**Crop-spraying multirotor drone, 16 L**

**Who it is for**
- Regional plant-protection services, which buy by public tender and pass the machines to two-person crews.
- The crews treat terraces, wet paddies and small plots that tractors can't enter.

**What it must do**
- Carry 16 L of spray and deliver at least 3 L/min in all, down into the crop.
- Fly at least 8 minutes from take-off with a full tank, on one battery.
- If one rotor fails, keep enough lift to be brought down fully loaded.
- Land fully loaded at a sink rate of 1 m/s without damage.

**Size and mass**
- Rotor tips inside a 2.7 m circle, to suit the trailer landing decks.
- Packed for the road: 1.2 x 1.2 m and 0.7 m high, standing on its own feet in a pickup.
- At most 27 kg with battery and empty tank, as two people lift it.

**What it must fit**
- The crews' flat packs: 12 cells, 44.4 V, 22 Ah, 240 x 160 x 74 mm, 5.6 kg, with a 350 A fuse inside and leads that end in a 350 A anti-spark plug.
- Flat-fan tips to ISO 10625, which the crews already stock.

**Field use**
- Packed and made ready by hand, without tools.
- Propellers, nozzles and drives changed in the field with hex keys.
- Sun, dust, pesticides and daily hosing down. Housings that hold electronics meet IP65.

**Volume and maker**
- 2,000 a year.
- The maker has a general light-engineering shop: machining, sheet metal, tube work, welding, finishing and assembly. Outside suppliers cover plastics, rubber, castings, forgings, extrusions, composites, circuit boards and standard parts.

---

## What full weight asks

At the brief's limit the drone weighs 27 + 16 = 43 kg, or 422 N. Each of six rotors then carries 70 N. I size each for 140 N at full throttle, 840 N in all. Touchdown at 1 m/s brings ½ x 43 x 1² = 21.5 J.

## Choosing the layout

| Choice | Taken | Rejected, and why |
|---|---|---|
| Rotors | Six, 762 mm across | Four with the same 840 N: after a failure only two balance, with 420 N against 422 N |
| Packing | Arms fold down | Rigid arms: motor axes alone are 1.63 m apart. Sideways fold: lift bends the pin and lock instead of closing the joint, and with hinges 402 mm out each motor lands on the next arm's hinge |
| Spray | A nozzle under each motor | A boom as wide as the outer nozzles, 1.63 m, needs a fold of its own |
| Arm tubes | Aluminium | Carbon saves about 0.65 kg over twelve tubes, but the mass limit doesn't need it |

With six rotors, one failure leaves four in balance: 560 N, or 105 N asked of each. Rotor axes lie 815 mm from the centre and from their neighbours, so discs clear by 815 - 762 = 53 mm. The tips sweep 2.39 m.

## Folding without touching the ground

The hinge pins lie 402 mm from the centre and 506 mm above the floor. From pin to lamp the outer arm is 479 mm long, so it hangs 27 mm clear. Legs 20 mm shorter would leave 7 mm, which needs flat ground. Packed, the drone is 1.03 m across and 0.63 m high.

The pin lies 32 mm under the arm's axis. Lift makes 140 N x 0.413 m = 58 N m there, pressing the upper faces together and pulling on the pin. Over a lever of about 50 mm that is 1.2 kN. Seven interleaved fingers give the 5 mm pin six shear planes, at about 10 MPa each.

A fluted sleeve on an M50 x 3 thread locks the joint. Its 5° conical mouth wedges the two nylon tongues together, which takes up wear. Five turns by hand free it, and a sprung tooth clicks into its flutes. Four disc springs press the fingers together with 1,200 N. The friction, estimated at 8 N m, should hold an unlocked arm whose weight asks 6 N m; wet and worn fingers are to be tried.

## Arms that stay straight and level

The inner stub is 40 x 1.5 mm tube. At the clamp's outer edge it sees 140 N x 0.671 m = 94 N m, or 56 MPa on 1,683 mm³. The outer tube is 40 x 1 mm. Each stub is held by two saddles between a 2 mm top plate and a 3 mm lower plate. Play at its locating pegs lets the arm roll 2.5° either way, so each motor is set plumb before its clamp is tightened.

## Drives and propellers

| Each rotor | Needed | Available |
|---|---|---|
| Hover at 43 kg | 2.4 N m (4.7 x 70/140) | 2.8 N m continuous |
| One rotor lost | 3.5 N m | 5.5 N m for seconds |
| Full throttle | 4.7 N m | 5.5 N m for seconds |

The outrunner drives its propeller directly. Lift passes from the shaft's circlip into two 12 x 24 x 6 mm bearings. A 75 g blade at 4,400 rpm pulls 0.075 x 461² x 0.154 = 2.5 kN. Beside its eye that is 16 MPa on (38 - 12.2) x 6.2 mm. The blades pivot, so they fold along the arm.

## Tank, legs and liquid

The tank hangs between four splayed legs, bolted to brackets on them, with the battery strapped on top. Its twelve threaded inserts stand in blind pockets, so no screw passes the wetted wall.

Taken as a free cantilever, a 20 x 1.5 mm leg of 7075 sees √(6EIU/L) = 131 N m at touchdown, with U = 5.4 J, its quarter of the energy, and L = 0.50 m. It yields at 503 MPa x 375 mm³ = 189 N m.

Liquid runs through a strainer, a 5 L/min, 3 bar pump, a flow meter and two manifolds to six 8 mm hoses. Size 015 tips pass 0.59 L/min each at 3 bar, or 3.5 L/min in all. Drip valves shut them off.

## Current and moving leads

Full throttle draws 4.7 / 0.095 = 49 A a motor, about 300 A in all. One 350 A anti-spark plug isolates the machine. A heavy-copper board feeds six arms, each behind a 60 A fuse. Leads run inside the tubes, 25 mm above the hinge pin, so folding takes 25 x π/2 = 39 mm. They lie in waves with 50 mm of slack. The hoses are tied under the arms. Slit rubber bungs shut the tubes against water from the open fold.

## How the pieces are made

| Pieces | Material | Process, and what it asks |
|---|---|---|
| Canopy, lower shell | ASA | Injection moulding; 2 mm walls with draft |
| Frame plates, deck | Aluminium 6061-T6 | Laser; flat, with holes only |
| Tray, pump bracket | Aluminium 5052-H32 | Laser and bend; 2 mm inside radii |
| Arm tubes, stubs, stalks, skids; legs | Aluminium 6061-T6; 7075-T6 | Sawn and drilled in jigs |
| Clamp saddles, pods, motor bases and bells, leg sockets | Aluminium A380 | Die casting; draft, stock where turned |
| Knuckles, sleeves, blades, tees, tank brackets | PA6-GF30 | Injection moulding; threads turned, fingers milled |
| Propeller hubs | Aluminium 6061-T6 | Milled from a T extrusion |
| Motor shafts | Stainless 303 | Turned; fits ground |
| Hinge pins | Stainless 304 | Cold-headed, thread rolled |
| Tank | HDPE | Rotational moulding; necks milled for sealing |
| Caps | PP | Injection moulding; low threads strip off the core |
| Collars, bungs, stalk mounts | EPDM | Rubber moulding |

Stators, magnet rings, bearings, speed controllers, battery, pump, nozzles and avionics are bought.

## Building and servicing it

1. Build the motors, screw each to its upper pod, plug in its controller and close the pod round the tube.
2. Join outer arm, fold and stub; pull the leads through.
3. Put the board on the lower plate. Level and clamp the arms one by one; two of each clamp's four bolts hold it before the top plate goes on.
4. Add lower shell, legs, skids and the tank with its pump and tray.
5. Fit avionics, canopy, nozzles, propellers and battery.

In the field, two screws free a propeller. Six open a pod, where the motor's leads unplug. The battery slides out to the rear.

## Check against the brief

| Target | Verdict |
|---|---|
| 16 L | To be tested by filling |
| 3 L/min, into the crop | 3.5 L/min calculated; flow and coverage to be tested |
| 8 min loaded | 0.8 x 22 Ah x 44.4 V / 4.5 kW = 10 min at an estimated 37 kg, but only about 8 min at 43 kg; to be tested |
| One rotor lost | Lift suffices, 105 N of the 140 N that a fresh pack gives; control to be tested. Motors run above their continuous rating, so the pilot must land at once; how long they bear 3.5 N m has to be measured against the time that a landing takes |
| 1 m/s landing | Missed so far: the lower plate might bend before the legs do. Drop tests have to find the load that sets its thickness |
| Tips in 2.7 m | Met, 2.39 m |
| Packed size | Met for size, 1.03 m across against 1.2 m, 0.63 m high against 0.7 m; standing on its own feet is to be tested, with 27 mm under the lamps |
| 27 kg | Estimated at 21 to 24 kg; to be weighed |
| Crews' packs and tips | Packs met for size: the tray suits 240 x 160 x 74 mm, with 26 mm between pack and belly, but only about 9 mm where leads cross its way. The buyer must still give the plug's make, the leads' length and the tips' flange, drawn as 15 mm; ISO 10625 fixes only flow and colour |
| Packing by hand | No tools needed; the nozzle caps' way past the skids is to be tested |
| Hex-key service | Met for propellers, motors and nozzles, though an opened pod needs fresh sealant round its tube, which the buyer has yet to accept. An M3 hex-socket screw holds each nozzle body, as a cross-head screw would need another tool. Missed for speed controllers, whose supply leads run unbroken through the arm to the board. Plugs inside each pod must part the controller's supply and signal leads, once room for them is found. Tips come off by hand |
| IP65 housings | To be tested; the motors are open and rely on varnish, sealed bearings and drains |
| Sun, dust, pesticides | Not shown yet: the plastics and rubbers must survive sunlight and the crews' pesticides in ageing tests, or be replaced, and the open motors must survive dust |
| 2,000 a year | Moulding, casting and laser cutting suit it; the shop's hours for 12,000 motors, arms and hubs are to be worked out |

Weak spots:
- **Leg sockets.** The 131 N m would put 2.6 kN on each of two M4 screws and might bend the lower plate before the leg. The tank ties the legs midway and should about halve it; drop tests must show this. The lower plate must be made thick enough to bear the load they find without bending, at some cost in weight.
- **Folding room.** The 27 mm under the lamps shrinks as the legs splay and the skids' 4 mm foam sleeves give, and rough ground can still use it up. Two nozzle caps pass the skids with 26 mm, and perhaps 19 to 21 mm once legs and stalks sag. Legs 20 mm shorter would leave the caps under 8 mm, and perhaps 1 to 2.5 mm after sagging. If lamps or caps touch, the legs must grow; the packed height leaves 70 mm for that.
- **Arm clamps.** Their slits stay open, so the tubes take all the bolts' pull: 2.5 N m and no more. Trials must show that this grips without denting them.

The controllers' plugs and the thicker lower plate aren't in the model that follows yet. Each serves a target of the brief, so the model's release waits for both.

design.py (build123d, millimetres) builds the pieces and their assembly, and ends with product, the parts list, where each made piece names the folder of its shop programs. Its other words: bodies: what moves as one, the first standing still; joins: how the copies of a body hold; joints: a tree, each at 0 in the pose drawn; stops: copies that meet at the end of a range; followers: pushed along until they touch; cables: drawn only; order: each copy with the way it comes from, and how far; show: about six seconds of the product at work; limbs: a latch, tab or flap that bends as part of its piece; carries: the load of its use; yearly: how many are made in a year; spec: the ratings, loads, sizes and flows of such a product; drives: what moves each axis; tools: tool points with their payload; balances: it walks, flies, swims or balances. Part 1 of 4:

FILE: design.py
"""Six-rotor crop-spraying drone with a 16 L tank and arms that fold down."""

import functools
import math

from build123d import *


# Skeleton
ARM_Z = 538  # arm axes above the floor
MOTOR_R = 815  # rotor axes from the centre
PROP_R = 381  # 30 inch propellers
ARM_ANGLES = [30 + 60 * k for k in range(6)]
GAP_ANGLES = [60 * k for k in range(6)]  # between the arms
FOLD_R, PIN_DROP = 402, 32  # hinge pins: from the centre, and under the arm's axis
FOLD_RANGE, BLADE_RANGE = 90, 90
ROTOR_ANGLES = [-56, 60, -35, 125, -32, 96]
BLADE_SWING = [0] * 11 + [-20]

# Shop practice
DRAFT, BORE_DRAFT = 1, 0.55  # mouldings
CAST_DRAFT, CORE_DRAFT = 2, 3  # die castings
CAST_STOCK, CAST_BLEND = 0.5, 1  # left for the lathe; inside corners
CLEAR = {3: 3.4, 4: 4.5, 5: 5.5, 8: 8.4}  # clearance holes, by thread
PITCH = {3: 0.5, 4: 0.7, 5: 0.8, 8: 1.25}
CLINCH_HOLE = {3: 4.2, 4: 5.4, 5: 6.4}
POST_D, POST_HOLE = 5, 5.3  # M4 binding posts: a screw clamps the barrel, and not the tube that it crosses
GLUE_GAP = 0.1
CLAMP_SLIT, POD_SLIT = 1, 2  # between the halves of an arm seat, and of a pod
BEND_R = 2

# Body shells; heights from the arm axes
SHELL_ARM, SHELL_GAP = 156, 161  # flats from the centre, at and between the arms
SHELL_WALL = 2
SHELL_SPLIT, RIM_WIDE, SEAL_T = 1.6, 2.5, 5  # the two rims, and the foam seal between them
CANOPY_ROWS = [(0, SHELL_SPLIT), (1, 28), (34, 72)]  # inset, height
CANOPY_TOP, CROWN_R, CANOPY_BLEND = 64, 850, 10
BELLY_Z, BELLY_BLEND = -41, 5
BELLY_ROWS = [(0, -SHELL_SPLIT), (1.2, -31), (11, BELLY_Z)]
TAB_WIDE, TAB_T, TAB_TOP = 12, 3, 16  # tabs for the canopy's screws
TAB_SCREW_Z, INSERT_HOLE = 10, 4  # for M3 heat-set inserts
COLLAR_D, COLLAR_LIP = 52, 2.5
COLLAR_GROOVE_D, COLLAR_GAP, COLLAR_SQUEEZE = 46, 2.8, 0.6
LEG_WELL_D = 58
GROMMET_HOLE, GROMMET_SQUEEZE = 10, 0.6
PUMP_HOLE = 12  # the pump lead's XT30 plug passes it
PUMP_GROMMET = (128, -8)  # where leads pass the belly
THIN_GROMMETS = [(97, -8), (112, -8), (112, 10)]  # the radio aerial's, the pump's signal, the flow meter's
VENT_AT = (-112, 0)  # a membrane lets the barometer feel the air outside, in the lee under the belly
BELLY_HOLES = [*THIN_GROMMETS, VENT_AT]
MAIN_LEAD_D, POWER_LEAD_D, THIN_LEAD_D = 10, 4, 2.5
# The main leads leave between two arms and through the skirt, well clear of the battery; their lugs pass the holes
MAIN_WAY, MAIN_HOLE, MAIN_HOLE_Y, MAIN_HOLE_Z = 300, 18, 19.5, -16

# Centre frame: two plates with six clamps between them
PLATE_T, PLATE_Z, PLATE_CORNER = 2, 24, 8
LOWER_PLATE_T = 3  # it carries the legs
PLATE_ARM, TOP_PLATE_GAP, LOWER_PLATE_GAP = 146, 144, 150  # flats from the centre
TOP_OPENING_D, TOP_WINDOW_D, TOP_WINDOW_R = 124, 32, 118  # the power board lifts out through the opening
LOWER_OPENING_D, WINDOW_D, WINDOW_R = 44, 44, 112
ACCESS_D = 9
SEAT_STATIONS = (82, 138)  # of the two saddles, along each arm
SEAT_T, SEAT_WIDE, SEAT_BOLT_Y = 12, 64, 26
SEAT_POCKET, SEAT_POCKET_Y, SEAT_POCKET_DEEP = (6, 11), 15, 5
SEAT_RAIL, SEAT_RAIL_Y = (4, 5), 23  # tie the two saddles together
# Two of a clamp's four bolts hold its arm by themselves, and the top plate passes over their heads; the others hold that plate
# The slit stays open, so the tube takes all the bolts' pull: they are tightened evenly to 2.5 N m, and no more
CLAMP_BOLTS = [(SEAT_STATIONS[0], -SEAT_BOLT_Y), (SEAT_STATIONS[1], SEAT_BOLT_Y)]
PLATE_BOLTS = [(x, -y) for x, y in CLAMP_BOLTS]
HEAD_HOLE = 9.5
PEG_D, PEG_HOLE, PEG_HIGH = 4.8, 5, 1.5  # pegs that locate the seats on the plates, and clock the tubes
# A stub is drilled only at its inner end, where it isn't bent. The play there lets each arm be rolled 2.5 degrees either
# way: its motor is set plumb with a level, and then its clamp is tightened
STUB_PEG_HOLE = 6.5

# Power board and avionics
BOARD_FLAT, BOARD_T, BOARD_LIFT = 52, 3.2, 5
BOARD_SCREW_R, BOARD_HOLE = 50, 3.2
STANDOFF_D = CLINCH_HOLE[3]
ARM_PLUG_R, AUX_PLUGS = 46, [(39, 0), (-39, 0)]
TERMINAL_AT, TERMINAL_SIZE, TERMINAL_TAP_DEEP = (-4, 10.5), (16, 16, 13), 11  # x along the main leads' way
TERMINAL_PINS, TERMINAL_PITCH, TERMINAL_HOLE = 6, 2.54, 1.5  # a square of press-fit pins
RING_LUG_T, RING_LUG_LONG, RING_LUG_TURN = 3, 34, 6
# XT60 and XT30: length, width, pin pitch, height of a half, pin hole
XT = {60: (15.8, 8.2, 7.2, 9, 4.5), 30: (10.2, 5.2, 5, 7, 1.8)}
DECK_SIZE, DECK_LIFT = (152, 48), 6
DAMPER_X, DAMPER_Y, DAMPER_HOLE = 69, 15, 7
MODULE_R = 110

# Arm tubes
TUBE_D = 40  # like legs, stalks and masts; anodised aluminium
STUB_WALL, ARM_WALL, STUB_START = 1.5, 1, 72
BUNG_D, BUNG_LONG, BUNG_T, BUNG_WALL = 39, 9, 5, 4  # shuts a tube against water from the fold
BUNG_STATIONS = (97, MOTOR_R - 62)  # near the ends of stub and outer tube, where a finger reaches them
BUNG_SLIT = 0.8  # it is opened to take leads that have their plugs on, and the tube squeezes it shut
LEAD_LANE, SIGNAL_LANE = 3.6, 10  # the leads' ways beside the arm's axis

# Folds; x from the hinge pin, outward
KNUCKLE_D, KNUCKLE_BOLT_FLAT = 46, 22.5
KNUCKLE_WAY_D, KNUCKLE_LIP = 37.5, 4  # the lip that a tube's end meets
ROOT_LONG, ROOT_BOLT_X = 52, -32
TONGUE_LONG, TONGUE_D, TONGUE_BORE = 44, 49.7, 41.2
SCARF, SCARF_R = 9, 6  # each tongue is deepest at its root
OUTER_LONG = TONGUE_LONG + 54
FINGER_STEP, FINGER_PLAY, FINGER_STOCK = 4.65, 0.02, 0.15  # their flanks are milled, and rub on one another
ROOT_FINGER_R, OUTER_FINGER_R = 6.7, 8.5
FINGER_T = FINGER_STEP - FINGER_PLAY + 2 * FINGER_STOCK  # as moulded
HINGE_WIDE = 6 * FINGER_STEP + FINGER_T
HEEL_LONG, HEEL_FACE = 16, 9  # end the fold
FLANK_CUTTER_D = 63
ROOT_FLANKS = ((-2, 0, 2), HEEL_FACE, -30)  # the gaps in finger steps, their floor over the pin, where the cutter stops
OUTER_FLANKS = ((-3, -1, 1, 3), ROOT_FINGER_R + 0.2, 10)
PIN_D, PIN_PLAY = 5, 0.05
PIN_HEAD_D, PIN_HEAD_T, PIN_KEY = 9.5, 3, 3
PIN_WASHER_T, PIN_END = 1, 12.5  # the pin's end stands out beyond the fingers
# Four disc springs, in two nested pairs, press the fingers together with 1200 N. Six rubbing faces then hold 8 N m, and
# the arm's weight asks 6: unlocked, it stays wherever it is put
SPRING_D, SPRING_BORE, SPRING_T = 15, 5.2, 0.7
SPRING_FREE, SPRING_HIGH = 1.25, 0.97
SPRING_PACK = 2 * (SPRING_HIGH + SPRING_T)
SLEEVE_LONG, SLEEVE_D = 36, 59
SLEEVE_X = TONGUE_LONG - 12  # for the nylon tongues' strength
SLEEVE_PLAIN = 14  # its mouth has no thread
SLEEVE_FLUTES, FLUTE_D, FLUTE_DEEP = 20, 8, 1.2
LOCK_THREAD, LOCK_PITCH, LOCK_TURNS = 50, 3, 5  # M50 x 3
LOCK_CONE, LOCK_PLAY = 5, 0.25  # the sleeve's mouth wedges the tongues together, and clears the thread's crests
CONE_X = SLEEVE_X - 3  # the tongues' cone goes on past the sleeve, to take up wear
LOCK_SPAN = (TONGUE_LONG + 6, SLEEVE_X + SLEEVE_LONG + 4)  # of the thread on the outer knuckle
OUTER_BOLT_X = SLEEVE_X + SLEEVE_LONG + LOCK_TURNS * LOCK_PITCH + 3.5  # its head stops the sleeve
CATCH_WIDE, CATCH_Z, CATCH_TOP = 24, 31, 38
CATCH_ROOT, CATCH_END, CATCH_BLEND = 8, 60, 2
CATCH_T, CATCH_LEAF, CATCH_LIFT = 3, 18, 2.5  # its leaf, and the degrees that it can give
TOOTH_R, TOOTH_LONG = 3, 6  # round, so that it clicks from flute to flute as the sleeve is turned
STUB_LONG = FOLD_R - KNUCKLE_LIP - STUB_START

# Satellite aerials; heights from the arm's axis
AERIAL_ARMS, AERIAL_R = (1, 4), 250
AERIAL_D, AERIAL_Z, AERIAL_HIGH = 55, 75, 14
MAST_D, MAST_WALL, MAST_LONG = 8, 1, 64
MAST_FOOT, MAST_HOLE = 18, 8.2
MOUNT_WIDE, MAST_BOSS_D, MAST_BOSS_TOP = 18, 13, 36

# Motor pods; x from the rotor's axis, outward
POD_PLAN = [(-58, 35), (-20, 46), (20, 46), (60, 19)]
POD_TOP, POD_BOTTOM = 24, -30
POD_CORNER, POD_EDGE = 14, 5
POD_WALL, POD_GASKET_T, POD_BITE = 3, 2.5, 0.2
POD_RIBS, POD_PEG_X, POD_TUBE_END = (-48, -30), -39, -25
POD_SADDLE_WIDE = 36  # a third rib, at the peg: the screws' pull (1.5 N m each) spreads over 28 mm of tube
POD_SCREW_Y, POD_NOSE_SCREW = 26.5, (42, 17)
POD_SCREWS = [(x, s * y) for x, y in [*((x, POD_SCREW_Y) for x in POD_RIBS), POD_NOSE_SCREW] for s in (1, -1)]
POD_BOSS_WAYS = [s * angle for angle in (150, 0, 56) for s in (1, -1)]  # towards the wall that a boss is tied to
POD_BOSS_D, POD_TAP_DEEP = 8, 10
POD_WELL_D, POD_LAND = 8, 5
LAMP_D, LAMP_NECK_D = 20, 14
PHASE_R, PHASE_SLOT = 33, (6, 14)
ESC_SIZE, ESC_X, ESC_Z = (36, 66, 14), 4, -21
ESC_SCREWS, ESC_TAP_DEEP = (-18, 26), 5
FIN_GROOVES, FIN_PITCH, FIN_GROOVE_WIDE = 5, 7, 4.8  # under the controller, open to the rotor's wash
BULLET_X, BULLET_STEP = 17, 8  # the controller's sockets for the motor's three leads
ARM_START = FOLD_R + TONGUE_LONG + KNUCKLE_LIP
ARM_LONG = MOTOR_R + POD_TUBE_END - ARM_START

# Motors; heights from the pod's top
MOTOR_D, MOTOR_TOP = 88, 33.5
BASE_RIM, RING_Z, RING_TOP = 5.5, 6.5, 28

# Inside the motors
MOTOR_BOLT_CIRCLE, PILOT_HIGH = 40, 1.5
BASE_FLOOR, BASE_TUBE_D = 3, 31
BASE_BOSS_D, BASE_BOSS_TOP = 11, 8
DRAIN_D, DRAIN_Z, DRAIN_ANGLES = 3, 4.6, [15 + 90 * k for k in range(4)]  # empty the well round the bearings
STATOR_D, STATOR_BORE, STATOR_SLOTS = 81, 54, 36
STATOR_Z, STATOR_HIGH, COIL_END, COIL_WIDE = 8, 18, 3.5, 4
RING_BORE, MAGNETS, AIR_GAP = 85.6, 42, 0.4
BEARING_BORE, BEARING_D, BEARING_WIDE = 12, 24, 6  # 6901-2RS
BEARING_INNER_D, BEARING_LIP_D = 15.8, 21
SPACER_D, SPACER_LONG, SHIM_T = 23.9, 11, 0.5
INNER_SPACER_BORE, INNER_COLLAR_D, INNER_COLLAR = 12.2, 20.4, (1.5, 3.5)
SHAFT_HEAD_D, SHAFT_HEAD_T = 15, 2
SHAFT_END, SHAFT_PRESS = -2, 0.04
JOURNAL_D, BEARING_SEAT_D = BEARING_BORE + 0.005, BEARING_D - 0.01  # k5 and M7
CIRCLIP_GROOVE_D, CIRCLIP_T = 11.5, 1  # DIN 471, 12 x 1
BELL_WALL, BELL_BOSS_D = 2.5, 34
BELL_VENTS, BELL_VENT_R, BELL_VENT_WIDE, BELL_VENT_ARC = 6, 29, 13, 16
STATOR_TOP = STATOR_Z + STATOR_HIGH
BELL_UNDER = MOTOR_TOP - 0.5 - BELL_WALL
UPPER_BEARING_Z = PILOT_HIGH + BEARING_WIDE + SPACER_LONG
BEARING_TOP = UPPER_BEARING_Z + BEARING_WIDE
CIRCLIP_Z = PILOT_HIGH - SHIM_T - CIRCLIP_T

# Propellers
PIVOT_R = 26  # blade pivots from the rotor's axis
HUB_T, HUB_END_R, HUB_LONG = 10, 13, 40
HUB_RIB_WIDE, HUB_SCREW_Y, HUB_RECESS = 13.6, 13, 2.3
ROOT_T, ROOT_R = 6.2, 19  # at top speed a blade pulls 2.5 kN, which is 16 MPa beside its eye
GATE_FLAT = 0.8  # on the root's back: the gate's stub lies on it, clear of the hub's rib
BUSH_D, BUSH_LONG, BUSH_SEAT = 12, 10, 1.6  # the seat in the hub fixes each blade's radius
WASHER_D, WASHER_T = 24, 1
DRAG_BORE, DRAG_CORD = 16, 2  # the O-ring in the hub that lifts the lower washer and gives a blade its friction
DRAG_GROOVE_WIDE, DRAG_GROOVE_DEEP = 3, 1.4
STRAP_T, STRAP_WIDE = 3, 16
HUB_TOP = HUB_T + BUSH_LONG - BUSH_SEAT
BLADE_Z = HUB_TOP - WASHER_T - ROOT_T / 2
LOWER_WASHER_Z = BLADE_Z - ROOT_T / 2 - WASHER_T
BLADE_ROWS = [  # from the pivot: station, leading edge, trailing edge, thickness, edge land, pitch angle, camber
    (15, ROOT_R, -ROOT_R, ROOT_T, ROOT_T, 0, 0),
    (35, 19, -20, 5.8, 4, 6, 0.2),
    (65, 20, -29, 5, 1.4, 18, 1.2),
    (105, 23, -39, 4.5, 0.9, 19, 2.2),
    (155, 22, -36, 4.2, 0.9, 15, 2.2),
    (215, 19, -29, 3.6, 0.9, 12, 1.8),
    (285, 14, -21, 2.8, 0.9, 9.5, 1.2),
    (335, 8, -16, 2, 0.9, 8, 0.7),
    (PROP_R - PIVOT_R, 0, -12, 1.4, 0.9, 7, 0.3),
]

# Nozzles and hoses
STALK_D, STALK_WALL, STALK_LONG = 20, 1, 112
STALK_DROP, STALK_SCREW_Z = 17, 8
STALK_MOUNT_D, STALK_MOUNT_LONG = 27, 50
STALK_FLANGE_T, STALK_SCREW_Y = 4, 19
STALK_BUSH_D, STALK_BUSH_LONG, STALK_BUSH_FLANGE = 6, 3.5, (10, 1)  # the screws clamp these, not the rubber
STALK_HEAD_Z = POD_BOTTOM - STALK_BUSH_LONG - STALK_BUSH_FLANGE[1]
NOZZLE_Z = POD_BOTTOM - STALK_DROP - STALK_LONG
NOZZLE_INLET = (-17, -2)  # this and the next three: from the stalk's end
NOZZLE_VALVE_Z, NOZZLE_CAP_Z, NOZZLE_TIP_Z = -18, -36, -55
NOZZLE_TURNS = [-30, 90, 30, -30, -90, 30]  # each stalk is bonded in so that its fan lies across the track, which is along x
TIP_STRAINER_D, TIP_STRAINER_LONG = 10, 18
HOSE_D, SUCTION_D = 8, 12
HOSE_SIDE, TIE_STATIONS = 40, (300, 560)  # degrees from under the arm; ties from the centre
COUPLER_AT, COUPLER_SLOPE, COUPLER_LONG = (MOTOR_R - 52, -66), 38, 34

# Landing gear
LEG_D, LEG_WALL = 20, 1.5
LEG_X, LEG_LEAN = 66, 25
LEG_TOP_Z = ARM_Z - PLATE_Z - LOWER_PLATE_T - SHELL_WALL
SKID_Y, SKID_Z, SKID_LONG = 329.3, 14, 494
SKID_SLEEVE_LONG, PLUG_HEAD = 130, 3
FITTING_D, FITTING_FLAT, FITTING_PLAY = 28, 13.4, 0.1  # what slips over a leg, and the flats for its post
LEG_POST_LONG = 27
SOCKET_FLANGE_D, SOCKET_FLANGE_T = 48, 6
SOCKET_LONG, SOCKET_BOLT, SOCKET_BORE = 42, 30, 20.25
SOCKET_BOSS_D, SOCKET_BOSS_FLANK = 8, 30  # four bosses pass through the shell, so that the screws tighten on metal
SOCKET_BOSS_FOOT = 10.5  # the shell's holes for them; the flange is bedded in sealant, which fills these
LEG_SHORT = 0.5  # a leg ends clear of the shell; it is bonded in its socket, bracket and tee
SOCKET_SHIFT = 1.5  # of the flange's middle from the leg's axis
SOCKET_SCREWS = [(x, y + SOCKET_SHIFT) for x in (-13.5, 13.5) for y in (-12.5, 12.5)]
TEE_D, TEE_LONG, TEE_HIGH = 27, 36, 44
TEE_BOLT, TEE_FLAT = 33, 12.5
BRACKET_Z, BRACKET_LONG = 310, 30  # the tank's ledges lie on the brackets' shelves
BRACKET_REACH, BRACKET_T, BRACKET_BOLT = 55, 4, 20
CLAMP_HIGH, CLAMP_EAR, CLAMP_SCREW_X = 14, 30, 23
CLAMP_EAR_T, CLAMP_GAP, LUG_T = 3.5, 1.5, 4
POWER_CLAMP_Z, POWER_SLOPE = 456, 38
RADIO_CLAMP_Z, RADIO_SLOPE = 372, 60

# Tank; heights from the floor
TANK_TOP, TANK_BOTTOM, TANK_BLEND = 390, 230, 9
TANK_WALL, BEAD_R, BEAD_DEEP = 3, 30, 4
LEDGE_Z, LEDGE_SCREW_Y = BRACKET_Z, 146
TANK_SECTION = [(104, 220), (126, 260), (127, LEDGE_Z), (163, LEDGE_Z), (162, 342), (133, TANK_TOP)]  # y, z
TANK_PROFILE = [
    (-185, TANK_TOP + 5), (-188, 325), (-180, 288), (-67, 248), (105, TANK_BOTTOM), (240, TANK_BOTTOM), (240, TANK_TOP + 5)
]
TANK_REAR, TANK_REAR_LEAN = (200, 300), 10
NECK_TOP, NECK_WIDE, NECK_NOSE, NECK_BLEND = 440, 146, 42, 6
NECK_PROFILE = [(-314, NECK_TOP), (-297, 307), (-150, 286), (-135, 360), (-160, NECK_TOP)]
FILLER_X, FILLER_THREAD, FILLER_HIGH = -236, 106, 18
BATTERY_SIZE = (240, 160, 74)
PUMP_D, PUMP_SPAN = 46, (-52, 58)

# Necks, caps and what the tank carries
FILLER_PITCH, FILLER_BORE = 6, 88
OUTLET_X, OUTLET_THREAD, OUTLET_HIGH = 138, 42, 15
OUTLET_PITCH, OUTLET_BORE = 4, 25
NECK_RIB, RIB_CREST, RIB_FLANK = 1.6, 0.8, 30  # the moulded threads
RIB_TURNS, RIB_END = 1.5, 3.5
RIB_STOCK = 0.4  # the necks' ribs and ends are moulded high and milled to size, which takes the parting line off the seals
CAP_WALL, CAP_PLAY = 2.5, 0.15
CAP_RIB = 0.85  # low enough to strip off the core
OUTLET_GASKET_BORE, OUTLET_GASKET_T, OUTLET_LIFT = 33, 3, 2.6  # rubber: free, and as the cap squeezes it with 240 N
FILLER_GASKET_BORE, FILLER_GASKET_T, FILLER_LIFT = 96, 3, 2.2  # foam: the same, with 70 N
WINGS, WING_SPAN, WING_T = 4, 72, 3  # by which the outlet cap is turned
BREATHER_HOLE = 6
SCREEN_RIM_D, SCREEN_RIM_T, SCREEN_DEEP = 93, 1.5, 70
PORT_THREAD, PORT_PITCH, PORT_LONG = 13.16, 1.337, 7  # G1/4
PORT_BOSS_D, PORT_END = PORT_THREAD + 2 * CAP_WALL + 0.4, CAP_WALL - 2 * PORT_LONG
STRAINER_D, STRAINER_LONG, STRAINER_WINDOW = 22, 42, (10, 24)  # screwed into the outlet cap's port, and comes out with the cap
ELBOW_DROP, ELBOW_REACH, ELBOW_TURN = 12, 24, 22
# Blind M5 inserts lie in moulded pockets, so that the wetted wall stays whole; heat-set, and not moulded in
INSERT_D, INSERT_LONG, INSERT_TAP_DEEP = 10, 14, 12
INSERT_PROUD = 2  # those of the tray and the pump; those of the ledges are flush
TRAY_T, TRAY_X, TRAY_WIDE, TRAY_LIP = 1.5, -10, 226, 14
TRAY_SCREW_X, TRAY_SCREW_Y = 92, 101
TRAY_WINDOW_D, TRAY_WINDOW_STEP = 44, (62, 76)
PAD_T = 3
BELT_X, BELT_WIDE, BELT_T = 55, 25, 2
MANIFOLD_Y, MANIFOLD_STEP, MANIFOLD_SCREW_X = 98, 17, 38
HAT_T, HAT_HIGH, HAT_WIDE = 1.5, 16, 128  # the pump's bracket
HAT_FOOT, HAT_LONG = 22, 60
HAT_SCREW, HAT_HOLE = (20, 76), 6.5
PUMP_Y, PUMP_AXIS = 22, 24
PUMP_SCREWS = [(u, v) for u in (-20, 20) for v in (-29, 29)]
PUMP_PORT_Y, PUMP_PORT_LONG = 12, 12
METER_Y, METER_LONG = -44, 64
METER_SCREWS = [(-20, 15), (20, 15)]
TRAY_Z = TANK_TOP + INSERT_PROUD
BATTERY_Z = TRAY_Z + TRAY_T + PAD_T


def tan(angle):
    return math.tan(math.radians(angle))


def polar(radius, angle):
    return radius * math.cos(math.radians(angle)), radius * math.sin(math.radians(angle))


def leg_y(z):
    """How far out a leg's axis lies at that height."""
    return SKID_Y - (z - SKID_Z) * tan(LEG_LEAN)


def along_leg(z):
    """The length of leg from the skid's axis up to that height."""
    return (z - SKID_Z) / math.cos(math.radians(LEG_LEAN))


def outline(points, plane=Plane.XZ, corner=0):
    """A closed polygon on a plane, to extrude or revolve. A point's third number rounds that corner."""
    corners = [point[:2] for point in points]
    area = sum(a[0] * b[1] - b[0] * a[1] for a, b in zip(corners, [*corners[1:], corners[0]]))
    with BuildSketch(plane) as sketch:
        Polygon(*(corners if area > 0 else corners[::-1]), align=None)
        if corner:
            fillet(sketch.vertices(), corner)
        for x, y, radius in (point for point in points if len(point) == 3):
            fillet(sketch.vertices().sort_by_distance((x, y, 0))[0], radius)
    return sketch.sketch


def disc(d, plane, *places):
    """Circles on a plane."""
    with BuildSketch(plane) as sketch:
        with Locations(*(places or [(0, 0)])):
            Circle(d / 2)
    return sketch.sketch


def level(z):
    return Plane.XY.offset(z)


def mirrored(half):
    """A polygon's points from those of its half at +y."""
    return [*half, *((x, -y) for x, y in reversed(half))]


# ---------------------------------------------------------------- body


def body_plan(arm, gap, z=0, corner=0):
    """Twelve sides: six face the arms, six the gaps between them."""
    with BuildSketch(level(z)) as plan:
        RegularPolygon(arm, 6, major_radius=False)
        RegularPolygon(gap, 6, major_radius=False, rotation=30, mode=Mode.INTERSECT)
        if corner:
            fillet(plan.vertices(), corner)
    return plan.sketch


def shell_sections(rows, wall):
    """The plans of a shell's outside, or of a face that lies a wall further in."""
    (_, rim), (knee_inset, knee), (end_inset, end) = rows
    way = math.copysign(1, rim)
    slope = math.atan2(end_inset - knee_inset, abs(end - knee))
    rows = [
        (wall, rim - way * bool(wall)),
        (knee_inset + wall, knee - way * wall * math.tan(slope / 2)),
        (end_inset + wall * (1 / math.cos(slope) - math.tan(slope)), end - way * wall),
    ]
    return [body_plan(SHELL_ARM - inset, SHELL_GAP - inset, z) for inset, z in rows]


@functools.cache
def canopy_form(wall=0):
    with BuildPart() as form:
        loft(shell_sections(CANOPY_ROWS, wall), ruled=True)
        with Locations((0, 0, CANOPY_TOP - CROWN_R)):
            Sphere(CROWN_R - wall, rotation=(90, 0, 0), mode=Mode.INTERSECT)
        fillet([e for e in form.edges() if e.center().Z > 2], CANOPY_BLEND - wall)
    return form.part


@functools.cache
def belly_form(wall=0):
    with BuildPart() as form:
        loft(shell_sections(BELLY_ROWS, wall), ruled=True)
        fillet([e for e in form.edges() if e.center().Z < -2], BELLY_BLEND - wall)
    return form.part


def arm_notches():
    """Seats for the six rubber collars, with a relief in the rim for their outer lips."""
    with BuildPart() as notches:
        for angle in ARM_ANGLES:
            across = Plane.YZ.rotated((0, 0, angle))
            extrude(disc(COLLAR_GROOVE_D, across.offset(SHELL_ARM - 8)), 8)
            extrude(disc(COLLAR_D + 1, across.offset(SHELL_ARM)), 8)
    return notches.part


def canopy_moulding():
    with BuildPart() as canopy:
        add(canopy_form())
        extrude(body_plan(SHELL_ARM + RIM_WIDE, SHELL_GAP + RIM_WIDE, SHELL_SPLIT, CANOPY_BLEND), SHELL_WALL)
        add(canopy_form(SHELL_WALL), mode=Mode.SUBTRACT)
        add(arm_notches(), mode=Mode.SUBTRACT)
    return canopy.part


def tab_planes():
    """Where the six canopy screws meet the skirt, facing out."""
    lean = math.degrees(math.atan2(CANOPY_ROWS[1][0], CANOPY_ROWS[1][1] - SHELL_SPLIT))
    face = Pos(SHELL_GAP - (TAB_SCREW_Z - SHELL_SPLIT) * tan(lean), 0, TAB_SCREW_Z) * Rot(0, 90 - lean, 0)
    return [Plane(Rot(0, 0, angle) * face) for angle in GAP_ANGLES]


def make_canopy():
    with BuildPart() as canopy:
        add(canopy_moulding())
        for plane in tab_planes():
            extrude(disc(CLEAR[3], plane.offset(1)), -SHELL_WALL - 2, mode=Mode.SUBTRACT)
    return canopy.part


def leg_tops():
    """The four places under the lower plate where the legs end; +y points outward."""
    return [Rot(0, 0, turn) * Pos(x, leg_y(LEG_TOP_Z), LEG_TOP_Z - ARM_Z) for turn in (0, 180) for x in (-LEG_X, LEG_X)]


def socket_screw_spots():
    return [tuple((top * Pos(x, y)).position)[:2] for top in leg_tops() for x, y in SOCKET_SCREWS]


def leg_wells(wall=0):
    """Recesses in the belly that bring the leg sockets up to the plate."""
    centres = [tuple((top * Pos(0, SOCKET_SHIFT)).position)[:2] for top in leg_tops()]
    with BuildPart() as wells:
        extrude(disc(LEG_WELL_D + 2 * wall, level(BELLY_Z - 1), *centres), LEG_TOP_Z - ARM_Z - BELLY_Z + 1 + wall, taper=DRAFT)
    return wells.part


def lower_shell_moulding():
    lean = (TAB_TOP - SHELL_SPLIT) * CANOPY_ROWS[1][0] / (CANOPY_ROWS[1][1] - SHELL_SPLIT)
    face, foot = SHELL_GAP - SHELL_WALL - 0.05, BELLY_ROWS[1][1] - 5
    with BuildPart() as room:
        add(belly_form(SHELL_WALL))
        add(leg_wells(SHELL_WALL), mode=Mode.SUBTRACT)
    with BuildPart() as tab:  # carries an insert for a canopy screw, and runs down the wall as a rib
        rows = [
            (foot, face - TAB_T - lean - 0.8, face - TAB_T + 0.5),
            (BELLY_ROWS[1][1], face - TAB_T - lean - 0.7, face - 0.3),
            (-SHELL_SPLIT, face - TAB_T - lean - 0.2, face + 0.5),
        ]
        loft([
            outline(mirrored([
                (x0, TAB_WIDE / 2 + (TAB_TOP - z) * tan(DRAFT)), (x1, TAB_WIDE / 2 + (TAB_TOP - z) * tan(DRAFT))
            ]), level(z))
            for z, x0, x1 in rows
        ], ruled=True)
        rows = [(-SHELL_SPLIT, face - TAB_T - lean - 0.2, face + 0.04), (TAB_TOP, face - TAB_T - lean + 0.1, face - lean)]
        loft([
            outline(mirrored([
                (x0, TAB_WIDE / 2 + (TAB_TOP - z) * tan(DRAFT)), (x1, TAB_WIDE / 2 + (TAB_TOP - z) * tan(DRAFT))
            ]), level(z))
            for z, x0, x1 in rows
        ], ruled=True)
    with BuildPart() as shell:
        add(belly_form())
        extrude(body_plan(SHELL_ARM + RIM_WIDE, SHELL_GAP + RIM_WIDE, -SHELL_SPLIT, BELLY_BLEND), -SHELL_WALL)
        add(room.part, mode=Mode.SUBTRACT)
        with PolarLocations(0, 6):
            add(tab.part)
        add(leg_wells(), mode=Mode.SUBTRACT)
        add(arm_notches(), mode=Mode.SUBTRACT)
        extrude(disc(SOCKET_BOSS_FOOT, level(-PLATE_Z), *socket_screw_spots()), -3 * SHELL_WALL, mode=Mode.SUBTRACT)
        extrude(disc(GROMMET_HOLE, level(BELLY_Z), *BELLY_HOLES), SHELL_WALL, mode=Mode.SUBTRACT)
        extrude(disc(PUMP_HOLE, level(BELLY_Z), PUMP_GROMMET), SHELL_WALL, mode=Mode.SUBTRACT)
    return shell.part


def main_hole_planes():
    """Where the two main leads pass the skirt, facing out: plus, then minus."""
    (_, rim), (inset, knee), _ = BELLY_ROWS
    lean = math.degrees(math.atan2(inset, rim - knee))
    face = Pos(SHELL_GAP - (rim - MAIN_HOLE_Z) * tan(lean), 0, MAIN_HOLE_Z) * Rot(0, 90 + lean, 0)
    return [Plane(Rot(0, 0, MAIN_WAY) * Pos(0, way * MAIN_HOLE_Y, 0) * face) for way in (1, -1)]


def make_lower_shell():
    with BuildPart() as shell:
        add(lower_shell_moulding())
        for plane in tab_planes():
            extrude(disc(INSERT_HOLE, plane), -SHELL_WALL - TAB_T - 2, mode=Mode.SUBTRACT)  # for an M3 heat-set insert
        for plane in main_hole_planes():
            extrude(disc(MAIN_HOLE, plane.offset(1)), -SHELL_WALL - 2, mode=Mode.SUBTRACT)
    return shell.part


def make_body_seal():
    # closed-cell EPDM, squeezed 36% between the rims; runs from one collar's groove to the next
    apex, lip = COLLAR_GROOVE_D, COLLAR_D / 2 - 0.3
    with BuildPart() as seal:
        with BuildSketch():
            add(body_plan(SHELL_ARM + RIM_WIDE, SHELL_GAP + RIM_WIDE, corner=CANOPY_BLEND))
            add(body_plan(
                SHELL_ARM - SHELL_WALL, SHELL_GAP - SHELL_WALL + 0.1, corner=CANOPY_BLEND - SHELL_WALL
            ), mode=Mode.SUBTRACT)
            add(outline([(apex, 0), (apex + 200, -200 * tan(30)), (apex + 200, 200 * tan(30))], Plane.XY), mode=Mode.INTERSECT)
            with PolarLocations(SHELL_ARM + RIM_WIDE, 6, ARM_ANGLES[0]):
                Rectangle(2 * RIM_WIDE, 2 * lip, mode=Mode.SUBTRACT)
        extrude(amount=SEAL_T)
    return seal.part


def make_arm_collar():
    """A grommet of 40 Shore A round the stub; the two shells close in its groove and squeeze it."""
    bore, groove, lip = TUBE_D / 2, COLLAR_GROOVE_D / 2 + COLLAR_SQUEEZE, COLLAR_D / 2
    with BuildPart() as collar:
        revolve(outline([
            (bore, -COLLAR_GAP - COLLAR_LIP), (lip - 1, -COLLAR_GAP - COLLAR_LIP), (lip, -COLLAR_GAP),
            (groove, -COLLAR_GAP), (groove, 0), (lip, 0), (lip - 1, COLLAR_LIP), (bore + 1.5, COLLAR_LIP + 2),
            (bore, COLLAR_LIP + 2),
        ]), Axis.Z)
    return collar.part


def at_every_arm(points):
    return [tuple((Rot(0, 0, angle) * Pos(x, y)).position)[:2] for angle in ARM_ANGLES for x, y in points]


SEAT_PEGS = [(x, 0) for x in SEAT_STATIONS]
DAMPERS = [(x, y) for x in (-DAMPER_X, DAMPER_X) for y in (-DAMPER_Y, DAMPER_Y)]
BOARD_SCREWS = [polar(BOARD_SCREW_R, angle) for angle in (60, 120, 240, 300)]


def make_top_plate():
    with BuildPart() as plate:
        with BuildSketch():
            add(body_plan(PLATE_ARM, TOP_PLATE_GAP, corner=PLATE_CORNER))
            Circle(TOP_OPENING_D / 2, mode=Mode.SUBTRACT)
            with PolarLocations(TOP_WINDOW_R, 2):
                Circle(TOP_WINDOW_D / 2, mode=Mode.SUBTRACT)
            with Locations(*socket_screw_spots()):  # the legs' screws and their driver pass here
                Circle(ACCESS_D / 2, mode=Mode.SUBTRACT)
            for d, points in ((CLEAR[5], PLATE_BOLTS), (HEAD_HOLE, CLAMP_BOLTS), (PEG_HOLE, SEAT_PEGS)):
                with Locations(*at_every_arm(points)):
                    Circle(d / 2, mode=Mode.SUBTRACT)
            with Locations(*DAMPERS):
                Circle(DAMPER_HOLE / 2, mode=Mode.SUBTRACT)
        extrude(amount=PLATE_T)
    return plate.part


def make_lower_plate():
    with BuildPart() as plate:
        with BuildSketch():
            add(body_plan(PLATE_ARM, LOWER_PLATE_GAP, corner=PLATE_CORNER))
            Circle(LOWER_OPENING_D / 2, mode=Mode.SUBTRACT)
            with PolarLocations(WINDOW_R, 2):
                Circle(WINDOW_D / 2, mode=Mode.SUBTRACT)
            for d, spots in (
                (CLINCH_HOLE[5], at_every_arm(CLAMP_BOLTS + PLATE_BOLTS)), (PEG_HOLE, at_every_arm(SEAT_PEGS)),
                (CLEAR[4], socket_screw_spots()), (STANDOFF_D, BOARD_SCREWS),
            ):
                with Locations(*spots):
                    Circle(d / 2, mode=Mode.SUBTRACT)
        extrude(amount=LOWER_PLATE_T)
    return plate.part


def make_controller_deck():
    with BuildPart() as deck:
        with BuildSketch():
            RectangleRounded(*DECK_SIZE, 8)
            with Locations(*DAMPERS):
                Circle(DAMPER_HOLE / 2, mode=Mode.SUBTRACT)
        extrude(amount=PLATE_T)
    return deck.part


def seat_cores():
    """Two pockets and two bolt holes in each saddle, from the face that bears on the plate."""
    with BuildPart() as cores:
        with BuildSketch(level(PLATE_Z)):
            with Locations(*SEAT_PEGS), GridLocations(0, 2 * SEAT_POCKET_Y, 1, 2):
                SlotOverall(SEAT_POCKET[1], SEAT_POCKET[0], rotation=90)
        extrude(amount=-SEAT_POCKET_DEEP, taper=5)
        fillet(cores.edges().group_by(Axis.Z)[0], CAST_BLEND)
        extrude(disc(CLEAR[5] + 1.2, level(PLATE_Z), *CLAMP_BOLTS, *PLATE_BOLTS), CLAMP_SLIT / 2 - PLATE_Z, taper=1.5)
    return cores.part


def make_arm_seat():
    """Half a clamp, from the body's centre: two of them close round a stub between the plates."""
    inner, outer = SEAT_STATIONS
    with BuildPart() as seat:
        with BuildSketch(level(PLATE_Z)):
            with Locations(*SEAT_PEGS):
                RectangleRounded(SEAT_T, SEAT_WIDE, 3)
        extrude(amount=CLAMP_SLIT / 2 - PLATE_Z, taper=1.5)
        with BuildSketch(level(PLATE_Z)):
            with Locations(((inner + outer) / 2, 0)), GridLocations(0, 2 * SEAT_RAIL_Y, 1, 2):
                Rectangle(outer - inner, SEAT_RAIL[0])
        extrude(amount=-SEAT_RAIL[1], taper=CORE_DRAFT)
        extrude(disc(TUBE_D, Plane.YZ), outer + SEAT_T, mode=Mode.SUBTRACT)
        extrude(disc(PEG_D, level(TUBE_D / 2 + 1), (inner, 0)), -1 - PEG_HIGH, taper=CORE_DRAFT)
        extrude(disc(PEG_D + 0.1, level(PLATE_Z), *SEAT_PEGS), PEG_HIGH, taper=2 * CORE_DRAFT)
        add(seat_cores(), mode=Mode.SUBTRACT)
    return seat.part


TERMINAL_SPOTS = [Rot(0, 0, MAIN_WAY) * Pos(TERMINAL_AT[0], way * TERMINAL_AT[1]) for way in (1, -1)]  # plus, minus


def make_power_board():
    """The bare distribution board."""
    with BuildPart() as board:
        with BuildSketch():
            RegularPolygon(BOARD_FLAT, 6, major_radius=False)
            with Locations(*BOARD_SCREWS):
                Circle(BOARD_HOLE / 2, mode=Mode.SUBTRACT)
            with PolarLocations(ARM_PLUG_R, 6, ARM_ANGLES[0]), GridLocations(0, XT[60][2], 1, 2):
                Circle(XT[60][4] / 2, mode=Mode.SUBTRACT)
            with Locations(*TERMINAL_SPOTS), GridLocations(TERMINAL_PITCH, TERMINAL_PITCH, TERMINAL_PINS, TERMINAL_PINS):
                Circle(TERMINAL_HOLE / 2, mode=Mode.SUBTRACT)
            with Locations(*AUX_PLUGS), GridLocations(0, XT[30][2], 1, 2):
                Circle(XT[30][4] / 2, mode=Mode.SUBTRACT)
        extrude(amount=BOARD_T)
    return board.part


# ---------------------------------------------------------------- arms


def tube(d, wall, length):
    """Stock tube along x, from the origin."""
    with BuildPart() as stock:
        with BuildSketch(Plane.YZ):
            Circle(d / 2)
            Circle(d / 2 - wall, mode=Mode.SUBTRACT)
        extrude(amount=length)
    return stock.part


def make_arm_stub():
    with BuildPart() as stub:
        add(tube(TUBE_D, STUB_WALL, STUB_LONG))
        extrude(disc(STUB_PEG_HOLE, Plane.XY, (SEAT_STATIONS[0] - STUB_START, 0)), TUBE_D, both=True, mode=Mode.SUBTRACT)
        extrude(disc(POST_HOLE, Plane.XZ, (FOLD_R + ROOT_BOLT_X - STUB_START, 0)), TUBE_D, both=True, mode=Mode.SUBTRACT)
    return stub.part


def make_aerial_stub():
    """A stub with a hole on top, for an aerial's mast and lead."""
    with BuildPart() as stub:
        add(make_arm_stub())
        extrude(disc(MAST_HOLE, Plane.XY, (AERIAL_R - STUB_START, 0)), TUBE_D, mode=Mode.SUBTRACT)
    return stub.part


def make_arm_tube():
    with BuildPart() as arm:
        add(tube(TUBE_D, ARM_WALL, ARM_LONG))
        extrude(disc(POST_HOLE, Plane.XZ, (FOLD_R + OUTER_BOLT_X - ARM_START, 0)), TUBE_D, both=True, mode=Mode.SUBTRACT)
        extrude(disc(PEG_HOLE, Plane.XY, (MOTOR_R + POD_PEG_X - ARM_START, 0)), TUBE_D, mode=Mode.SUBTRACT)
    return arm.part


def bung(lanes):
    """A cup that squeezes into a tube along z; its holes grip the leads."""
    r = BUNG_D / 2
    with BuildPart() as cup:
        revolve(outline([
            (0, 0), (r - 2, 0), (r, BUNG_T - 1), (r, BUNG_LONG), (r - BUNG_WALL, BUNG_LONG), (r - BUNG_WALL, BUNG_T),
            (0, BUNG_T),
        ]), Axis.Z)
        extrude(disc(0.9 * POWER_LEAD_D, Plane.XY, (0, LEAD_LANE), (0, -LEAD_LANE)), BUNG_T, mode=Mode.SUBTRACT)
        extrude(disc(0.9 * THIN_LEAD_D, Plane.XY, *((0, y) for y in lanes)), BUNG_T, mode=Mode.SUBTRACT)
        last = min(-LEAD_LANE, *lanes)
        with BuildSketch():
            with Locations((0, last)):
                Rectangle(BUNG_SLIT, BUNG_D, align=(Align.CENTER, Align.MIN))
        extrude(amount=BUNG_LONG, mode=Mode.SUBTRACT)
    return cup.part


def make_arm_bung():
    return bung([SIGNAL_LANE])


def make_aerial_bung():
    return bung([SIGNAL_LANE, -SIGNAL_LANE])


def socket_bore(floor, mouth):
    """Place and radius of a tube socket's two ends: a glue gap at the floor, and draft towards the mouth."""
    return [(floor, (TUBE_D + GLUE_GAP) / 2), (mouth, (TUBE_D + GLUE_GAP) / 2 + abs(mouth - floor) * tan(BORE_DRAFT))]


def scarf(way):
    """All that lies above (1) or below (-1) the slanted face on which the two knuckles meet."""
    line = [(0, -TUBE_D), (0, -SCARF, SCARF_R), (TONGUE_LONG, SCARF, SCARF_R), (TONGUE_LONG, TUBE_D)]
    back = -TUBE_D if way > 0 else TONGUE_LONG + TUBE_D
    with BuildPart() as wedge:
        extrude(outline([*line, (back, TUBE_D), (back, -TUBE_D)]), TUBE_D, both=True)
    return wedge.part


def bolt_flats(x):
    """Spot faces for the binding post through a knuckle."""
    with BuildPart() as cut:
        for way in (1, -1):
            extrude(disc(10, Plane.XZ.offset(way * KNUCKLE_BOLT_FLAT), (x, 0)), way * 5)
    return cut.part


def cone_r(x):
    """The radius of the cone on which the sleeve closes round the tongues."""
    return LOCK_THREAD / 2 + LOCK_PLAY + (TONGUE_LONG - x) * tan(LOCK_CONE)


def flank_cuts(gaps, floor, end):
    """What a disc cutter takes from the fingers' flanks, from their tips along x as far as end."""
    middle, start = floor - PIN_DROP - FLANK_CUTTER_D / 2, -math.copysign(FLANK_CUTTER_D, end)
    with BuildPart() as cuts:
        for k in gaps:
            with BuildSketch(Plane.XZ.offset(k * FINGER_STEP)):
                with Locations(((start + end) / 2, middle)):
                    SlotCenterToCenter(abs(end - start), FLANK_CUTTER_D)
            extrude(amount=(FINGER_STEP + FINGER_PLAY) / 2, both=True)
    return cuts.part


def root_knuckle_moulding():
    """Origin: on the arm's axis, over the hinge pin. The lock sleeve closes round its tongue."""
    r, tongue, pad, sunk = KNUCKLE_D / 2, TONGUE_D / 2, HEEL_FACE - PIN_DROP, -14
    with BuildPart() as knuckle:
        (floor, floor_r), (mouth, mouth_r) = socket_bore(-KNUCKLE_LIP, -ROOT_LONG)
        revolve(outline([
            (mouth, 0), (mouth, r + 0.8), (mouth + 3, r + 0.8), (mouth + 5, r - 0.1), (-10, r - 0.1), (2, tongue),
            (CONE_X - 5, tongue), (CONE_X, cone_r(CONE_X)), (TONGUE_LONG - 1, cone_r(TONGUE_LONG - 1)),
            (TONGUE_LONG, tongue - 0.2), (TONGUE_LONG, 0),
        ], Plane.XY), Axis.X)
        add(scarf(-1), mode=Mode.SUBTRACT)
        # pad that the heels of the folded arm meet, and four hinge fingers
        extrude(outline([(0, pad), (-HEEL_LONG, pad), (-HEEL_LONG, -TUBE_D), (0, -TUBE_D)]), r, both=True, mode=Mode.SUBTRACT)
        extrude(outline([
            (6 - HEEL_LONG, pad), (-HEEL_LONG - 1, pad), (-HEEL_LONG - 9, sunk), (-1, sunk)
        ]), 2 * FINGER_STEP + 0.7, both=True)
        for k in (-3, -1, 1, 3):
            with BuildSketch(Plane.XZ.offset(k * FINGER_STEP)):
                with Locations((0, -PIN_DROP)):
                    Circle(ROOT_FINGER_R)
                add(outline([(0, -PIN_DROP), (0, sunk), (-40, sunk), (-3.4, -PIN_DROP - 5.7)], Plane.XY))
            extrude(amount=FINGER_T / 2, both=True)
        # the stub's socket, its lip, and the inside of the tongue
        revolve(outline([
            (mouth, 0), (mouth, mouth_r + 0.6), (mouth + 0.6, mouth_r), (floor, floor_r), (floor, KNUCKLE_WAY_D / 2 + 0.1),
            (0, KNUCKLE_WAY_D / 2), (6, TONGUE_BORE / 2), (TONGUE_LONG, TONGUE_BORE / 2 + 0.5), (TONGUE_LONG, 0),
        ], Plane.XY), Axis.X, mode=Mode.SUBTRACT)
        # sprung catch: a post, a leaf, a stiff head, and a tooth that lies in a flute of the sleeve
        leaf, head, foot = CATCH_Z + CATCH_T, CATCH_ROOT + CATCH_LEAF, tongue - 3.5
        extrude(outline([
            (CATCH_ROOT - 6, foot), (CATCH_ROOT - 4.2, leaf, 3), (head, leaf), (head + 3, CATCH_TOP),
            (CATCH_END, CATCH_TOP), (CATCH_END, CATCH_Z), (CATCH_ROOT, CATCH_Z, CATCH_BLEND), (CATCH_ROOT, foot),
        ]), CATCH_WIDE / 2, both=True, taper=BORE_DRAFT)
        start, end = CATCH_END - TOOTH_LONG - 3, CATCH_END - 3
        axis = SLEEVE_D / 2 - FLUTE_DEEP - (start - SLEEVE_X) * tan(DRAFT) + TOOTH_R
        revolve(outline([
            (start - 2.5, axis), (start - 2.5, axis - 0.5), (start, axis - TOOTH_R), (end, axis - TOOTH_R),
            (end + 2.5, axis - 0.5), (end + 2.5, axis),
        ]), Axis((0, 0, axis), (1, 0, 0)))
        for way in (1, -1):
            extrude(outline(
                [
                    (head + 3, CATCH_Z + 2), (head + 5, CATCH_TOP - 2), (CATCH_END - 2, CATCH_TOP - 2),
                    (CATCH_END - 2, CATCH_Z + 2),
                ],
                Plane.XZ.offset(way * CATCH_WIDE / 2),
            ), CATCH_WIDE / 2 - 1, dir=(0, way, 0), taper=DRAFT, mode=Mode.SUBTRACT)
        add(bolt_flats(ROOT_BOLT_X), mode=Mode.SUBTRACT)
    return knuckle.part


def make_root_knuckle():
    with BuildPart() as knuckle:
        add(root_knuckle_moulding())
        add(flank_cuts(*ROOT_FLANKS), mode=Mode.SUBTRACT)
        extrude(disc(POST_HOLE, Plane.XZ, (ROOT_BOLT_X, 0)), TUBE_D, both=True, mode=Mode.SUBTRACT)
        extrude(disc(PIN_D, Plane.XZ, (0, -PIN_DROP)), HINGE_WIDE, both=True, mode=Mode.SUBTRACT)
    return knuckle.part


def outer_knuckle_moulding():
    """The same origin. Its lower half lies under the root's tongue; the lock thread follows them."""
    (thread, thread_end), tongue, heel, sunk = LOCK_SPAN, TONGUE_D / 2, -PIN_DROP - HEEL_LONG, -21.5
    with BuildPart() as knuckle:
        (floor, floor_r), (mouth, mouth_r) = socket_bore(TONGUE_LONG + KNUCKLE_LIP, OUTER_LONG)
        revolve(outline([
            (floor, floor_r), (mouth - 0.6, mouth_r), (mouth, mouth_r + 0.6), (mouth, KNUCKLE_D / 2),
            (thread_end + 1, KNUCKLE_D / 2), (thread_end - 1, LOCK_THREAD / 2), (thread + 1, LOCK_THREAD / 2),
            (thread - 1, KNUCKLE_D / 2), (TONGUE_LONG, KNUCKLE_D / 2), (TONGUE_LONG - 2, cone_r(TONGUE_LONG - 2)),
            (CONE_X, cone_r(CONE_X)), (CONE_X - 5, tongue), (0.2, tongue), (0.2, TONGUE_BORE / 2),
            (TONGUE_LONG - 6, TONGUE_BORE / 2 - 0.4), (TONGUE_LONG, KNUCKLE_WAY_D / 2), (floor, KNUCKLE_WAY_D / 2 + 0.1),
        ], Plane.XY), Axis.X)
        add(scarf(1), mode=Mode.SUBTRACT)
        for k in (-2, 0, 2):  # three hinge fingers, each with a heel that ends the fold
            with BuildSketch(Plane.XZ.offset(k * FINGER_STEP)):
                with Locations((0, -PIN_DROP)):
                    Circle(OUTER_FINGER_R)
                    Rectangle(2 * OUTER_FINGER_R, 2 * OUTER_FLANKS[1] - 0.2, mode=Mode.INTERSECT)
                add(outline([
                    (0.2, sunk), (0.2, -PIN_DROP), (0.1 - OUTER_FINGER_R, -PIN_DROP), (-HEEL_FACE, heel + 5),
                    (-HEEL_FACE, heel), (0, heel), (CONE_X - 1.5, -tongue - 2.5), (CONE_X - 1, sunk),
                ], Plane.XY))
            extrude(amount=FINGER_T / 2, both=True)
        add(bolt_flats(OUTER_BOLT_X), mode=Mode.SUBTRACT)
    return knuckle.part


def make_outer_knuckle():
    with BuildPart() as knuckle:
        add(outer_knuckle_moulding())
        add(flank_cuts(*OUTER_FLANKS), mode=Mode.SUBTRACT)
        extrude(disc(POST_HOLE, Plane.XZ, (OUTER_BOLT_X, 0)), TUBE_D, both=True, mode=Mode.SUBTRACT)
        extrude(disc(PIN_D, Plane.XZ, (0, -PIN_DROP)), HINGE_WIDE, both=True, mode=Mode.SUBTRACT)
    return knuckle.part


def lock_sleeve_moulding():
    """Its bore is left small for the lathe."""
    bore, outside = LOCK_THREAD / 2 - 0.58 * LOCK_PITCH, SLEEVE_D / 2
    back = outside - SLEEVE_LONG * tan(DRAFT)
    with BuildPart() as sleeve:
        revolve(outline([
            (cone_r(SLEEVE_X) - 0.3, 0), (outside, 0), (back, SLEEVE_LONG - 1), (back - 0.6, SLEEVE_LONG),
            (bore - 0.2, SLEEVE_LONG), (bore, SLEEVE_PLAIN + 1), (cone_r(SLEEVE_X + SLEEVE_PLAIN - 1) - 0.3, SLEEVE_PLAIN - 1),
        ]), Axis.Z)
        flutes = [polar(outside - FLUTE_DEEP + FLUTE_D / 2, 360 * k / SLEEVE_FLUTES) for k in range(SLEEVE_FLUTES)]
        extrude(disc(FLUTE_D, Plane.XY, *flutes), SLEEVE_LONG, taper=-DRAFT, mode=Mode.SUBTRACT)
    return sleeve.part

SLEEVE_MOUTH = [
    (cone_r(SLEEVE_X) + 0.3, 0), (cone_r(SLEEVE_X + 0.3), 0.3), (cone_r(TONGUE_LONG), TONGUE_LONG - SLEEVE_X),
    (cone_r(TONGUE_LONG), SLEEVE_PLAIN - 1),
]


def make_lock_sleeve():
    """A fluted nut: its conical mouth draws the two tongues together, and nothing else stops it."""
    r = LOCK_THREAD / 2
    with BuildPart() as sleeve:
        add(lock_sleeve_moulding())
        revolve(outline([
            (0, 0), *SLEEVE_MOUTH, (r, SLEEVE_PLAIN - 1 + LOCK_PLAY), (r, SLEEVE_LONG), (0, SLEEVE_LONG)
        ]), Axis.Z, mode=Mode.SUBTRACT)
    return sleeve.part


PIN_R, PIN_TIP, PIN_THREAD = (PIN_D - PIN_PLAY) / 2, -HINGE_WIDE - PIN_END, -HINGE_WIDE - 2
PIN_SHANK = [
    (0, PIN_HEAD_T), (PIN_HEAD_D / 2 - 0.4, PIN_HEAD_T), (PIN_HEAD_D / 2, PIN_HEAD_T - 0.4), (PIN_HEAD_D / 2, 0),
    (PIN_R, 0), (PIN_R, PIN_THREAD),
]
PIN_KEY_DEEP = 2


def groove(d, ends):
    """What a clip's groove takes from a shaft along z."""
    with BuildPart() as cut:
        revolve(outline([(d / 2, ends[0]), (d, ends[0]), (d, ends[1]), (d / 2, ends[1])]), Axis.Z)
    return cut.part


def make_hinge_pin():
    """Origin under the head. Its end is threaded M5, for the lock nut that sets the springs."""
    r = PIN_D / 2
    with BuildPart() as pin:
        revolve(outline([*PIN_SHANK, (r, PIN_THREAD), (r, PIN_TIP + 0.5), (r - 0.5, PIN_TIP), (0, PIN_TIP)]), Axis.Z)
        extrude(hexagon(PIN_KEY, PIN_HEAD_T), -PIN_KEY_DEEP, mode=Mode.SUBTRACT)
    return pin.part


def mast_socket():
    with BuildPart() as socket:
        extrude(disc(MAST_D + GLUE_GAP + 0.3, level(MAST_BOSS_TOP)), MAST_FOOT - MAST_BOSS_TOP, taper=0.5)
    return socket.part


def make_aerial_mount():
    """A ring bonded on the stub, with a socket for the mast."""
    bore = (TUBE_D + GLUE_GAP) / 2
    with BuildPart() as mount:
        half, draft = MOUNT_WIDE / 2, MOUNT_WIDE / 2 * tan(DRAFT)
        revolve(outline([
            (-half, bore + draft), (0, bore), (half, bore + draft), (half, bore + 2.8 - draft), (0, bore + 2.8),
            (-half, bore + 2.8 - draft),
        ], Plane.XY), Axis.X)
        extrude(disc(MAST_BOSS_D, level(bore + 0.5)), MAST_BOSS_TOP - bore - 0.5, taper=DRAFT)
        add(mast_socket(), mode=Mode.SUBTRACT)
    return mount.part


def make_aerial_mast():
    return tube(MAST_D, MAST_WALL, MAST_LONG)


# ---------------------------------------------------------------- motor pods


MOTOR_SCREWS = [polar(MOTOR_BOLT_CIRCLE / 2, 45 + 90 * k) for k in range(4)]


def pod_plan(z, inset=0):
    with BuildSketch(level(z)) as plan:
        add(outline(mirrored(POD_PLAN), Plane.XY, POD_CORNER))
        if inset:
            offset(amount=-inset)
    return plan.sketch


@functools.cache
def pod_form(end, wall=0):
    """One half of the pod from the split to the height end, or the room in it."""
    way = math.copysign(1, end)
    with BuildPart() as form:
        extrude(pod_plan(way * POD_SLIT / 2, wall), abs(end) - POD_SLIT / 2 - wall, dir=(0, 0, way), taper=CAST_DRAFT)
        fillet(form.faces().sort_by(Axis.Z)[0 if way < 0 else -1].edges(), POD_EDGE - wall if way < 0 else CAST_BLEND)
    return form.part


def pod_ports():
    """What both halves leave open: the tube's clamp, which is bedded in sealant, and the lamp's seat."""
    with BuildPart() as ports:
        extrude(disc(TUBE_D, Plane.YZ.offset(POD_TUBE_END)), POD_PLAN[0][0] - POD_TUBE_END - 5)
        extrude(disc(LAMP_NECK_D, Plane.YZ.offset(POD_PLAN[-1][0] - 8)), 13)
    return ports.part


def pod_room(end, boss_d):
    """The room in a half, less its saddle ribs and screw bosses."""
    way, deep = math.copysign(1, end), abs(end) - POD_SLIT / 2
    root = boss_d + 2 * deep * tan(CAST_DRAFT)
    with BuildPart() as room:
        add(pod_form(end, POD_WALL))
        with BuildSketch(level(end)):
            for x, wide in (*((x, 2 * POD_SCREW_Y) for x in POD_RIBS), (POD_PEG_X, POD_SADDLE_WIDE)):
                with Locations((x, 0)):
                    Rectangle(POD_WALL + 2 * deep * tan(CAST_DRAFT), wide)
        extrude(amount=-way * deep, taper=CAST_DRAFT, mode=Mode.SUBTRACT)
        for (x, y), lean in zip(POD_SCREWS, POD_BOSS_WAYS):  # those near a wall run into it
            with BuildSketch(level(end)):
                with Locations(Pos(x, y) * Rot(0, 0, lean)):
                    Circle(root / 2)
                    if lean:
                        Rectangle(POD_CORNER, root, align=(Align.MIN, Align.CENTER))
            extrude(amount=-way * deep, taper=CAST_DRAFT, mode=Mode.SUBTRACT)
    return room.part


def phase_slot(z):
    with BuildSketch(level(z)) as slot:
        with Locations((PHASE_R, 0)):
            SlotOverall(PHASE_SLOT[1], PHASE_SLOT[0], rotation=90)
    return slot.sketch


def pod_top_casting():
    with BuildPart() as pod:
        add(pod_form(POD_TOP))
        add(pod_room(POD_TOP, POD_BOSS_D), mode=Mode.SUBTRACT)
        add(pod_ports(), mode=Mode.SUBTRACT)
        extrude(
            disc(PEG_D, level(POD_TOP - POD_WALL), (POD_PEG_X, 0)),
            TUBE_D / 2 - PEG_HIGH - POD_TOP + POD_WALL,
            taper=CORE_DRAFT,
        )
        # a pilot centres the motor and retains its lower bearing
        extrude(disc(BEARING_D - 0.1, level(POD_TOP)), PILOT_HIGH, taper=CORE_DRAFT)
        extrude(disc(BEARING_LIP_D, level(POD_TOP + PILOT_HIGH)), -POD_WALL - PILOT_HIGH, taper=CORE_DRAFT, mode=Mode.SUBTRACT)
        extrude(phase_slot(POD_TOP), -POD_WALL, taper=5, mode=Mode.SUBTRACT)
        extrude(disc(CLEAR[4] + 0.3, level(POD_TOP), *MOTOR_SCREWS), -POD_WALL, taper=CORE_DRAFT, mode=Mode.SUBTRACT)
    return pod.part


def tap_drill_depth(d, deep):
    """To the drill's point, under a blind thread."""
    return deep + 3 * PITCH[d] + (d - PITCH[d]) / 2 * tan(31)


def tapped(d, deep, plane, *places):
    """Blind holes that go down from a plane: the thread, and the tap drill beyond it."""
    core = (d - PITCH[d]) / 2
    with BuildPart() as hole:
        revolve(outline([
            (0, 0), (d / 2, 0), (d / 2, -deep), (core, -deep), (core, -deep - 3 * PITCH[d]), (0, -tap_drill_depth(d, deep))
        ]), Axis.Z)
    with BuildPart() as holes:
        with Locations(*(plane.location * Pos(*place) for place in places)):
            add(hole.part)
    return holes.part


def make_pod_top():
    with BuildPart() as pod:
        add(pod_top_casting())
        add(tapped(4, POD_TAP_DEEP, Plane((0, 0, POD_SLIT / 2), (1, 0, 0), (0, 0, -1)), *POD_SCREWS), mode=Mode.SUBTRACT)
    return pod.part


STALK_SCREWS = [(0, -STALK_SCREW_Y), (0, STALK_SCREW_Y)]
